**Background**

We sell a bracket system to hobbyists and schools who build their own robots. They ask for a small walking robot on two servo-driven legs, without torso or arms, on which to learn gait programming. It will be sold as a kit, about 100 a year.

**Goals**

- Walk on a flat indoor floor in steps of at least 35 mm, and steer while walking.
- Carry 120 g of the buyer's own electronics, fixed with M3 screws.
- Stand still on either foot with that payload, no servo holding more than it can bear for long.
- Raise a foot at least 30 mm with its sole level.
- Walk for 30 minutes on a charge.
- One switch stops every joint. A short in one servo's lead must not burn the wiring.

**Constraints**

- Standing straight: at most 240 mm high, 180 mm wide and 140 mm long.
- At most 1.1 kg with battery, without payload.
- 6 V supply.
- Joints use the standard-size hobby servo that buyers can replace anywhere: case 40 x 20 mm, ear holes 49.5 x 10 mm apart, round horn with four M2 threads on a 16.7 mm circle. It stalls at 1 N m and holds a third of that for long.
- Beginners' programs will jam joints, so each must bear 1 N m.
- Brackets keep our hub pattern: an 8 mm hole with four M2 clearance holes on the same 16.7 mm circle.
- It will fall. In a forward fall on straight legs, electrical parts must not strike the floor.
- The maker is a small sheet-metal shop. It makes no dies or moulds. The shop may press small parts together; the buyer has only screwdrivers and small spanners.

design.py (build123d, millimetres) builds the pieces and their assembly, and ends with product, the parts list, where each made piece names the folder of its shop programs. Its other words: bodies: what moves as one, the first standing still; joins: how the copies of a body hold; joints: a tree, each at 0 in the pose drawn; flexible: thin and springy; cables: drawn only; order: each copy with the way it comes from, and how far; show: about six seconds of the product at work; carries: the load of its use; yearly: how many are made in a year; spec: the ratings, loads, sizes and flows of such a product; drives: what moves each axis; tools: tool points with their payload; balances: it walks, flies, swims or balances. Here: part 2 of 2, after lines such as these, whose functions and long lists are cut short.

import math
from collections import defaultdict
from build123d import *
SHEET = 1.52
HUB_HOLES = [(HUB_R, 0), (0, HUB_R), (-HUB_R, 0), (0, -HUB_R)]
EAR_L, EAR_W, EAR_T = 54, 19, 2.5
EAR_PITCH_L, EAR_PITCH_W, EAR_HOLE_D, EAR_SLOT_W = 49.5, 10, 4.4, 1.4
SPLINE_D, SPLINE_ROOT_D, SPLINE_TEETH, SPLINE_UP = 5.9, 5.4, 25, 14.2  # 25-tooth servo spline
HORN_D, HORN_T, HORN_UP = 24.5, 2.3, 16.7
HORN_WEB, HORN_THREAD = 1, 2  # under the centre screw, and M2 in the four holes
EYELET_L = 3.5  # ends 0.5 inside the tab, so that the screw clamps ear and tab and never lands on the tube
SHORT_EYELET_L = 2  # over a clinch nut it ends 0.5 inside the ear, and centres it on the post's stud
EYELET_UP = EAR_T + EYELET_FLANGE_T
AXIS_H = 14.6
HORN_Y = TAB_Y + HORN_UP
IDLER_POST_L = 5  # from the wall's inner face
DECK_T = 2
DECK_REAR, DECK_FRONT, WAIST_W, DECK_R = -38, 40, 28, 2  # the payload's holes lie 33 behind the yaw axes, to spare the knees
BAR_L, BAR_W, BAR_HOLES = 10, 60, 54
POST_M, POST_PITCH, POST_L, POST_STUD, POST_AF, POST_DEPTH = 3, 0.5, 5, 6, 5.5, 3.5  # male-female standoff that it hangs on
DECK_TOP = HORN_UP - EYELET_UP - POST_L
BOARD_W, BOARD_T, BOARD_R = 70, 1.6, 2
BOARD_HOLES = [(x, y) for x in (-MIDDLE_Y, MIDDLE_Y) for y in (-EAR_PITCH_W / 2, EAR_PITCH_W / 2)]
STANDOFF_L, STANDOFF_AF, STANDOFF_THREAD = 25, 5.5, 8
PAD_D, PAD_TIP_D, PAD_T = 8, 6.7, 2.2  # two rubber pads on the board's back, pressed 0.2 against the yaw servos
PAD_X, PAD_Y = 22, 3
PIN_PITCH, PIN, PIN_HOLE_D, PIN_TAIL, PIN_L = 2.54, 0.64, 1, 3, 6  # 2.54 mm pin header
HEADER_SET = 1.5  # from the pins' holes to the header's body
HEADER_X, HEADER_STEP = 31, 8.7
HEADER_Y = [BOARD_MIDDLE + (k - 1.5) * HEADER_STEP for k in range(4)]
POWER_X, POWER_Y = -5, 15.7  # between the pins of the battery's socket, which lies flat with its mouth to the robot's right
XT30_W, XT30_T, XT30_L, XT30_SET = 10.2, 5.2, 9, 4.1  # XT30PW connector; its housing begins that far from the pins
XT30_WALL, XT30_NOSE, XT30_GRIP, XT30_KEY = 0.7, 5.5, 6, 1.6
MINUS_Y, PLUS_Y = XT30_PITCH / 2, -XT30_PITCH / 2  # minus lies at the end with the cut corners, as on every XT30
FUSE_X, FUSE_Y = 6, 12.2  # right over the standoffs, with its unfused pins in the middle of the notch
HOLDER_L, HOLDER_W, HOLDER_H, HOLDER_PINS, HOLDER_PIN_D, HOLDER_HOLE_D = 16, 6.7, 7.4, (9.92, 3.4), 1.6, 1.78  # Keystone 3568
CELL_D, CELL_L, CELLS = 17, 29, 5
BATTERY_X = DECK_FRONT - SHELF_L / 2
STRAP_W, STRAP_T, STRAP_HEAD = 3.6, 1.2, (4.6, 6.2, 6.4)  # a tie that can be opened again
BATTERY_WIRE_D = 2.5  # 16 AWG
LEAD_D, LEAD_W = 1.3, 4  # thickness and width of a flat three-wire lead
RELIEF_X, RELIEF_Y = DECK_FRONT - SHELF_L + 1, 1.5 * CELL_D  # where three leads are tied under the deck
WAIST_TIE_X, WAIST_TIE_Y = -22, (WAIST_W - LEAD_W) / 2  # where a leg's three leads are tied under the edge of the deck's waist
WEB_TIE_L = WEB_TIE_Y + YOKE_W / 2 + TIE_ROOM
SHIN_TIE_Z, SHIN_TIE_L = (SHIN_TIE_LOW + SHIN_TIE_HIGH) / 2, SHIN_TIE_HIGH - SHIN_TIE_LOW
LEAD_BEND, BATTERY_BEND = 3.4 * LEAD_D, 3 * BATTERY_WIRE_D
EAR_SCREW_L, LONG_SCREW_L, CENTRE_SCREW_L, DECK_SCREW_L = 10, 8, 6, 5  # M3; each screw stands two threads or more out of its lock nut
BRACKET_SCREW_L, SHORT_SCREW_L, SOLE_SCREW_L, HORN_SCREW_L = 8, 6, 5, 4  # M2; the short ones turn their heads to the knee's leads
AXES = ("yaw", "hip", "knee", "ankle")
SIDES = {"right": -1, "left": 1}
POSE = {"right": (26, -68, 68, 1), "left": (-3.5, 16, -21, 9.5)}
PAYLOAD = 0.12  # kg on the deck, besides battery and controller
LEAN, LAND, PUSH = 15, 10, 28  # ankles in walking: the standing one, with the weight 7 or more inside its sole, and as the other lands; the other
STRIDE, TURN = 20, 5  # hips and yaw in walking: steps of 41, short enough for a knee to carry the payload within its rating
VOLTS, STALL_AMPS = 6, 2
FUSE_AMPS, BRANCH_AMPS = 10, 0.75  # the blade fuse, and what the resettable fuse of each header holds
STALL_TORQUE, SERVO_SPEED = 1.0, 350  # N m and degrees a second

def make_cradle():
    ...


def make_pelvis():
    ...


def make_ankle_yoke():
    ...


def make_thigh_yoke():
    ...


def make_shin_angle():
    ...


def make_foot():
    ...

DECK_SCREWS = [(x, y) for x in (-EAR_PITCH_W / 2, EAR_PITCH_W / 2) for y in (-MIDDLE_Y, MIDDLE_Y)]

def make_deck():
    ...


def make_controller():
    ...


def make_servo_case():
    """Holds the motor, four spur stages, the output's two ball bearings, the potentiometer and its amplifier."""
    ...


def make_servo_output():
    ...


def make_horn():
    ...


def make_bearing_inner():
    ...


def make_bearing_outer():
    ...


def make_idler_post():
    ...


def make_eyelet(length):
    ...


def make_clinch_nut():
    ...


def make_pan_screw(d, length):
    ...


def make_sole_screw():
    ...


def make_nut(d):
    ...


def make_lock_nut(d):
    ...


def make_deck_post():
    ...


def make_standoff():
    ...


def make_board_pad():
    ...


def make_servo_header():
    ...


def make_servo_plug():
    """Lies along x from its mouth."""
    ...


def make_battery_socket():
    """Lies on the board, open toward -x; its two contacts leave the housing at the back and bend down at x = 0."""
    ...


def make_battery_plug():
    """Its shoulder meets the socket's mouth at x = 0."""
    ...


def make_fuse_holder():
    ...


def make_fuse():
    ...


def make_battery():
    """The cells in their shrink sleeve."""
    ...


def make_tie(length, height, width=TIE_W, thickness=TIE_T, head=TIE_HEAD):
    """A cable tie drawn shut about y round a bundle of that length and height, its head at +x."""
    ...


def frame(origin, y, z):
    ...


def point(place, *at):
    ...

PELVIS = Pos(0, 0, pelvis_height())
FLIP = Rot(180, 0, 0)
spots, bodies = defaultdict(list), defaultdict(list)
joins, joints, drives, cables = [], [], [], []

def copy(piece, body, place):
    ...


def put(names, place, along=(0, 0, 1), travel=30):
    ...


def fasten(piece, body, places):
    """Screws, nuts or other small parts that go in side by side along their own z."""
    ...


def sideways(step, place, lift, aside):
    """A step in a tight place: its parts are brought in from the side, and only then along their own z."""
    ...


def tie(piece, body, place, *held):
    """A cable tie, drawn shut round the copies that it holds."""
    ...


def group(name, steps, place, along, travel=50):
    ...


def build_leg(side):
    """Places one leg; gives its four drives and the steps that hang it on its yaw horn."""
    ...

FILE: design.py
def build_robot():
    """Places every copy; gives the order of assembly."""
    order = [{"put": [copy("Pelvis", "pelvis", PELVIS * frame((-AXIS_H, 0, HORN_Y), (0, 0, -1), (1, 0, 0)))]}]
    tab = PELVIS * Pos(0, 0, HORN_UP + SHEET)
    deck_nuts = fasten("Clinch nut", "pelvis", [tab * Pos(x, y, 0) for x, y in DECK_SCREWS])
    joins.extend([name, "Pelvis-1", "press"] for name in deck_nuts["put"])
    order.append(sideways(deck_nuts, tab, 6, (30, 0, 0)))
    legs = {side: build_leg(side) for side in SIDES}
    for four, _ in legs.values():
        order += [*four[0].servo_steps(ends=(1,)), four[0].centre_screw()]

    # Four brass posts clamp the inner ears of the yaw servos. The deck hangs on them by screws of its own, nipped up to 0.1 N m (11 MPa on the deck)
    deck = PELVIS * Pos(0, 0, DECK_TOP)
    ears = [PELVIS * Pos(x, y, HORN_UP) * FLIP for x, y in DECK_SCREWS]
    order += [fasten("Short eyelet", "pelvis", [ear * Pos(0, 0, EAR_T) for ear in ears]), fasten("Deck post", "pelvis", [ear * Pos(0, 0, EYELET_UP) for ear in ears]),
              put([copy("Deck", "pelvis", deck)], deck, (0, 0, -1)),
              fasten("Deck screw", "pelvis", [deck * Pos(x, y, -DECK_T) * FLIP for x, y in DECK_SCREWS])]
    order += legs["left"][1] + legs["right"][1]

    # The controller stands on four standoffs between the yaw servos, and leans on their cases with two pads
    back = PELVIS * frame((-AXIS_H, 0, HORN_Y + EAR_PITCH_W / 2), (0, 0, 1), (1, 0, 0))
    board = back * Pos(0, 0, SHEET + STANDOFF_L)
    face = board * Pos(0, 0, BOARD_T)
    controller = copy("Controller", "pelvis", board)
    headers = {side: [face * Pos(s * HEADER_X, y, 0) * Rot(0, 0, 90 - 90 * s) for y in HEADER_Y] for side, s in SIDES.items()}
    power, fuse = face * Pos(POWER_X, POWER_Y, 0), face * Pos(FUSE_X, FUSE_Y, 0)
    soldered = fasten("Servo header", "pelvis", headers["right"] + headers["left"])
    socket, holder = fasten("Battery socket", "pelvis", [power]), fasten("Fuse holder", "pelvis", [fuse])
    joins.extend([name, controller, "solder"] for name in soldered["put"] + socket["put"] + holder["put"])
    pads = put([copy("Board pad", "pelvis", board * Pos(k * PAD_X, PAD_Y, 0)) for k in (-1, 1)], board, (0, 0, -1), 10)
    joins.extend([name, controller, "glue"] for name in pads["put"])
    order += [fasten("Standoff", "pelvis", [back * Pos(x, y, SHEET) for x, y in BOARD_HOLES]),
              fasten("Board screw", "pelvis", [back * Pos(x, y, 0) * FLIP for x, y in BOARD_HOLES]),
              *group("controller", [{"put": [controller]}, soldered, socket, holder, pads], board, (0, 0, 1)),
              fasten("Board screw", "pelvis", [face * Pos(x, y, 0) for x, y in BOARD_HOLES]), fasten("Fuse", "pelvis", [fuse * Pos(0, 0, HOLDER_H)])]
    joins.append(["Fuse-1", "Fuse holder-1", "press"])
    for side in SIDES:
        plugs = [header * Pos(HEADER_SET + PIN_PITCH, 0, PIN_PITCH / 2) for header in headers[side]]
        order.append(put([copy("Servo plug", "pelvis", plug) for plug in plugs], plugs[0], (1, 0, 0)))
    joins.extend([name.replace("header", "plug"), name, "press"] for name in soldered["put"])

    # A waist tie presses a leg's three leads against the deck and takes their pull; they are tied again before the controller, so no plug is moved or pulled
    order += [tie("Waist tie", "pelvis", deck * Pos(WAIST_TIE_X, s * WAIST_TIE_Y, -(DECK_T + 3 * LEAD_D) / 2) * Rot(0, 0, 90 * s), "Deck-1") for s in SIDES.values()]
    order += [tie("Relief tie", "pelvis", deck * Pos(RELIEF_X, s * RELIEF_Y, -(DECK_T + 3 * LEAD_D) / 2) * Rot(0, 0, 180), "Deck-1") for s in SIDES.values()]

    # The battery is tied to the deck, and plugged in last: red to plus, black to minus.
    # Plug, wires and the ties' heads lie behind the pack's front, so that the deck's edge takes a forward fall
    pack = deck * Pos(BATTERY_X, 0, 0)
    order.append(put([copy("Battery", "pelvis", pack)], pack, (1, 0, 0)))
    order += [tie("Battery tie", "pelvis", pack * Pos(0, k * CELL_D, (CELL_L - DECK_T) / 2) * Rot(0, -90, 0), "Battery-1", "Deck-1") for k in (-1, 1)]
    mouth = power * Pos(-XT30_SET - XT30_L, 0, XT30_T / 2)
    order.append(put([copy("Battery plug", "pelvis", mouth)], mouth, (-1, 0, 0), XT30_NOSE + 0.5))
    joins.append(["Battery plug-1", "Battery socket-1", "press"])
    for y, colour in ((PLUS_Y, "red"), (MINUS_Y, "black")):
        pole = point(mouth, -XT30_GRIP, y, 0)
        turn = Pos(BATTERY_X + 0.6 * y, -CELLS * CELL_D / 2, pole[2] - BATTERY_BEND)  # a half turn down into the pack's end
        cables.append({"d": BATTERY_WIRE_D, "finish": f"{colour} rubber", "through": [
            ["pelvis", pole, [0, -1, 0]], ["pelvis", point(turn, 0, 0, BATTERY_BEND), [0, -1, 0]],
            ["pelvis", point(turn, 0, -BATTERY_BEND, 0), [0, 0, -1]], ["pelvis", point(turn, 0, 0, -BATTERY_BEND), [0, 1, 0]]]})
    return order


def stance(right, left, seconds):
    angles = {"right": right, "left": left}
    return {"move": {f"{side} {axis}": a - drawn for side in SIDES for axis, a, drawn in zip(AXES, angles[side], POSE[side])}, "seconds": seconds}


order = build_robot()

if __name__ == "__main__":
    def at(piece, shape):
        return [place * shape for place in spots[piece]]

    assembly = Compound(children=[
        *at("Pelvis", make_pelvis()),  # Pelvis
        *at("Deck", make_deck()),  # Deck
        *at("Cradle", make_cradle()),  # Cradle
        *at("Thigh yoke", make_thigh_yoke()),  # Thigh yoke
        *at("Shin angle", make_shin_angle()),  # Shin angle
        *at("Ankle yoke", make_ankle_yoke()),  # Ankle yoke
        *at("Foot", make_foot()),  # Foot
        *at("Controller", make_controller()),  # Controller
        *at("Servo case", make_servo_case()),  # Servo case
        *at("Servo output", make_servo_output()),  # Servo output
        *at("Horn", make_horn()),  # Horn
        *at("Bearing inner", make_bearing_inner()),  # Bearing inner
        *at("Bearing outer", make_bearing_outer()),  # Bearing outer
        *at("Idler post", make_idler_post()),  # Idler post
        *at("Eyelet", make_eyelet(EYELET_L)),  # Eyelet
        *at("Short eyelet", make_eyelet(SHORT_EYELET_L)),  # Short eyelet
        *at("Clinch nut", make_clinch_nut()),  # Clinch nut
        *at("Idler screw", make_pan_screw(3, LONG_SCREW_L)),  # Idler screw
        *at("Ear screw", make_pan_screw(3, EAR_SCREW_L)),  # Ear screw
        *at("Deck screw", make_pan_screw(3, DECK_SCREW_L)),  # Deck screw
        *at("Board screw", make_pan_screw(3, LONG_SCREW_L)),  # Board screw
        *at("Centre screw", make_pan_screw(3, CENTRE_SCREW_L)),  # Centre screw
        *at("Horn screw", make_pan_screw(2, HORN_SCREW_L)),  # Horn screw
        *at("Bracket screw", make_pan_screw(2, BRACKET_SCREW_L)),  # Bracket screw
        *at("Short screw", make_pan_screw(2, SHORT_SCREW_L)),  # Short screw
        *at("Sole screw", make_sole_screw()),  # Sole screw
        *at("Nut M2", make_nut(2)),  # Nut M2
        *at("Lock nut M2", make_lock_nut(2)),  # Lock nut M2
        *at("Lock nut M3", make_lock_nut(3)),  # Lock nut M3
        *at("Deck post", make_deck_post()),  # Deck post
        *at("Standoff", make_standoff()),  # Standoff
        *at("Board pad", make_board_pad()),  # Board pad
        *at("Servo header", make_servo_header()),  # Servo header
        *at("Servo plug", make_servo_plug()),  # Servo plug
        *at("Fuse holder", make_fuse_holder()),  # Fuse holder
        *at("Fuse", make_fuse()),  # Fuse
        *at("Battery socket", make_battery_socket()),  # Battery socket
        *at("Battery plug", make_battery_plug()),  # Battery plug
        *at("Battery", make_battery()),  # Battery
        *at("Battery tie", make_tie(CELL_L + DECK_T, CELL_D, STRAP_W, STRAP_T, STRAP_HEAD)),  # Battery tie
        *at("Relief tie", make_tie(LEAD_W, DECK_T + 3 * LEAD_D)),  # Relief tie
        *at("Waist tie", make_tie(LEAD_W, DECK_T + 3 * LEAD_D)),  # Waist tie
        *at("Lead tie", make_tie(WEB_TIE_L, 2 * SHEET)),  # Lead tie
        *at("Shin tie", make_tie(SHEET + LEAD_D, SHIN_TIE_L)),  # Shin tie
    ])

BRACKET = {"material": "aluminium 5052-H32", "finish": "anodised aluminium"}
SERVO = "standard hobby servo 40 x 20 x 37, 55 g, metal gears, ball bearings, 6 V 2 A, 1 N m, lead 450"
BEARING = "flanged ball bearing F693ZZ 3 x 8 x 4"
EYELET = {"material": "brass", "finish": "brass"}
TIE = {"bought": "cable tie 2.5 x 100, nylon, 80 N", "material": "PA6", "finish": "black plastic", "grams": 0.15, "flexible": True}


def tapped(start, end, d=3, at=(0, 0)):
    return {"male": False, "d": d, "pitch": {2: 0.4, 3: 0.5}[d], "from": [*at, start], "to": [*at, end]}


product = {
    "name": "Eight-servo biped walking robot",
    "yearly": 100,
    "pieces": {
        "Pelvis": {"folder": "pelvis", **BRACKET, "finish": "black anodised"},
        "Deck": {"folder": "deck", "material": "PC", "finish": "black plastic"},
        "Cradle": {"folder": "cradle", **BRACKET},
        "Thigh yoke": {"folder": "thigh_yoke", **BRACKET},
        "Shin angle": {"folder": "shin_angle", **BRACKET},
        "Ankle yoke": {"folder": "ankle_yoke", **BRACKET},
        "Foot": {"folder": "foot", **BRACKET},
        "Controller": {"folder": "controller", "material": "FR4", "finish": "black plastic"},
        "Servo case": {"bought": SERVO, "material": "PA6-GF30", "finish": "#414143 plastic", "grams": 53.8},
        "Servo output": {"bought": SERVO, "material": "brass", "finish": "brass", "grams": 1.2, "threads": [tapped(SPLINE_UP, SPLINE_UP - CENTRE_SCREW_L)]},
        "Horn": {"bought": "round aluminium servo horn 24.5 mm, 25 teeth, four holes M2", "material": "aluminium", "finish": "anodised aluminium", "grams": 2.9,
                 "threads": [tapped(HORN_UP, HORN_UP - HORN_T, HORN_THREAD, hole) for hole in HUB_HOLES]},
        "Bearing inner": {"bought": BEARING, "material": "bearing steel 100Cr6", "finish": "steel", "grams": 0.25},
        "Bearing outer": {"bought": BEARING, "material": "bearing steel 100Cr6", "finish": "steel", "grams": 0.7},
        "Idler post": {"bought": f"STANDOFF M3x{IDLER_POST_L}"},
        "Eyelet": {"bought": f"servo mounting eyelet, brass, bore 3.2, outside 4, {EYELET_L} long, flange 6.5", **EYELET, "grams": 0.22},
        "Short eyelet": {"bought": f"servo mounting eyelet, brass, bore 3.2, outside 4, {SHORT_EYELET_L} long, flange 6.5", **EYELET, "grams": 0.16},
        "Clinch nut": {"bought": "CLINCH M3"},
        # Screws that have no lock nut carry a nylon locking patch, DIN 267-28, and are named as plain ones
        "Idler screw": {"bought": f"ISO7045 M3x{LONG_SCREW_L}"},
        "Ear screw": {"bought": f"ISO7045 M3x{EAR_SCREW_L}", "finish": "blackened steel"},
        "Deck screw": {"bought": f"ISO7045 M3x{DECK_SCREW_L}"},
        "Board screw": {"bought": f"ISO7045 M3x{LONG_SCREW_L}", "finish": "blackened steel"},
        "Centre screw": {"bought": f"ISO7045 M3x{CENTRE_SCREW_L}", "finish": "blackened steel"},
        "Horn screw": {"bought": f"ISO7045 M2x{HORN_SCREW_L}"},
        "Bracket screw": {"bought": f"ISO7045 M2x{BRACKET_SCREW_L}"},
        "Short screw": {"bought": f"ISO7045 M2x{SHORT_SCREW_L}"},
        "Sole screw": {"bought": f"ISO10642 M2x{SOLE_SCREW_L}"},
        "Nut M2": {"bought": "ISO4032 M2"},
        "Lock nut M2": {"bought": "ISO10511 M2"},
        "Lock nut M3": {"bought": "ISO10511 M3", "finish": "blackened steel"},
        "Deck post": {"bought": "male-female hexagon standoff M3 x 5 + 6, 5.5 across flats, brass", "material": "brass", "finish": "brass", "grams": 1.23,
                      "threads": [{**tapped(-1.5 * POST_PITCH, -POST_STUD), "male": True}, tapped(POST_L, POST_L - POST_DEPTH)]},
        "Standoff": {"bought": "hexagon standoff M3 x 25, female-female, 5.5 across flats, nylon", "material": "PA6", "finish": "black plastic", "grams": 0.6,
                     "threads": [tapped(0, STANDOFF_THREAD), tapped(STANDOFF_L, STANDOFF_L - STANDOFF_THREAD)]},
        "Board pad": {"bought": f"FOOT {PAD_D}x{PAD_T}"},
        "Servo header": {"bought": "pin header 1x3, 2.54 mm pitch, angled", "material": "brass", "finish": "black plastic", "grams": 0.25},
        "Servo plug": {"bought": "servo lead plug, 3 poles, 2.54 mm, 3 A", "material": "PA6", "finish": "black plastic", "grams": 0.5},
        "Fuse holder": {"bought": "board holder for a mini blade fuse, Keystone 3568, 30 A", "material": "brass", "finish": "black plastic", "grams": 1.6},
        "Fuse": {"bought": f"mini blade fuse {FUSE_AMPS} A 32 V, ISO 8820-3", "material": "PA6", "finish": "red plastic", "grams": 0.6},
        "Battery socket": {"bought": "XT30PW board connector, male, angled, 15 A, 30 A peak", "material": "brass", "finish": "black plastic", "grams": 1.6},
        "Battery plug": {"bought": "XT30U cable plug, female, 15 A, 30 A peak", "material": "PA6", "finish": "black plastic", "grams": 1},
        "Battery": {"bought": "NiMH battery pack 6 V 1600 mAh, five 2/3 A cells, 16 A", "material": "steel", "finish": "black plastic", "grams": 115},
        "Battery tie": {"bought": "releasable cable tie 3.6 x 150, nylon, 130 N", "material": "PA6", "finish": "black plastic", "grams": 0.7, "flexible": True},
        "Relief tie": TIE,
        "Waist tie": TIE,
        "Lead tie": TIE,
        "Shin tie": TIE,
    },
    "bodies": dict(bodies),
    "joins": joins,
    "joints": joints,
    "drives": drives,  # rated: a third of the stall torque; on one foot, with the payload, a knee carries up to 0.32 N m
    "balances": True,
    "tools": [{"on": "Deck-1", "at": point(PELVIS, DECK_REAR + BAR_L / 2, 0, DECK_TOP), "payload_kg": PAYLOAD}],
    "carries": [{"on": ["Deck-1"], "newtons": round(9.81 * PAYLOAD, 1)}],
    # Battery rail: NiMH pack, 6 V, 16 A, to the XT30 socket by two 16 AWG wires, then a 10 A blade fuse, which pulls out by hand, and a P-channel transistor.
    #   The slide switch, whose knob stands over the controller's top edge, works that transistor: it is the stop, and cuts all eight drives.
    # Servo rail: 6 V, 2.5 A in walking with peaks of 8 A. Copper, transistor and socket bear the 16 A of eight stalled servos until the fuse opens.
    #   Each of the eight three-pin headers (3 A) is fed through a resettable fuse of its own, which holds 0.75 A, trips at 1.5 A, and at 8 A within 2 s.
    # Logic rail: 3.3 V, 10 mA, from its own regulator behind a diode, for the ATtiny1614 that sends the 50 Hz pulses.
    #   Its serial socket, open at the controller's top edge, takes a cable only for programming and for storing the joints' zeros.
    # Each servo (2 A at stall) holds its own motor bridge and potentiometer, and has no brake. Its lead of three 22 AWG wires
    #   carries ground, 6 V and the pulse; the headers of each side are, from the top, yaw, hip, knee and ankle.
    # The servos are ordered with 450 of lead, which reaches from an ankle to its header in one length; each is shortened to suit.
    "cables": cables,
    "order": order,
    "show": [
        stance((12, -54, 70, 6), (0, 10, -10, LEAN), 0.5),
        stance((0, -STRIDE, STRIDE, PUSH), (0, STRIDE, -STRIDE, LAND), 0.7),
        stance((0, -STRIDE, STRIDE, 0), (0, STRIDE, -STRIDE, 0), 0.4),
        stance((0, -36, 36, -LEAN), (0, 5, -5, -PUSH), 0.6),
        stance((0, 0, 0, -LEAN), (8, -45, 60, -LEAN / 2), 0.7),
        stance((0, STRIDE, -STRIDE, -LAND), (TURN, -STRIDE, STRIDE, -PUSH), 0.7),
        stance((0, STRIDE, -STRIDE, 0), (TURN, -STRIDE, STRIDE, 0), 0.4),
        stance((0, 8, -8, PUSH), (TURN, -33, 33, LEAN), 0.6),
        stance((-8, -30, 50, LEAN / 2), (0, 0, 0, LEAN), 0.7),
        stance((12, -54, 70, 6), (0, 10, -10, LEAN), 0.5),
        stance(POSE["right"], POSE["left"], 0.6),
    ],
    "spec": {"grams": 900, "volts": VOLTS,  # the mass is an estimate, with battery and controller
             "loads": [{"joint": joint["name"], "newton_metres": STALL_TORQUE} for joint in joints]},
}
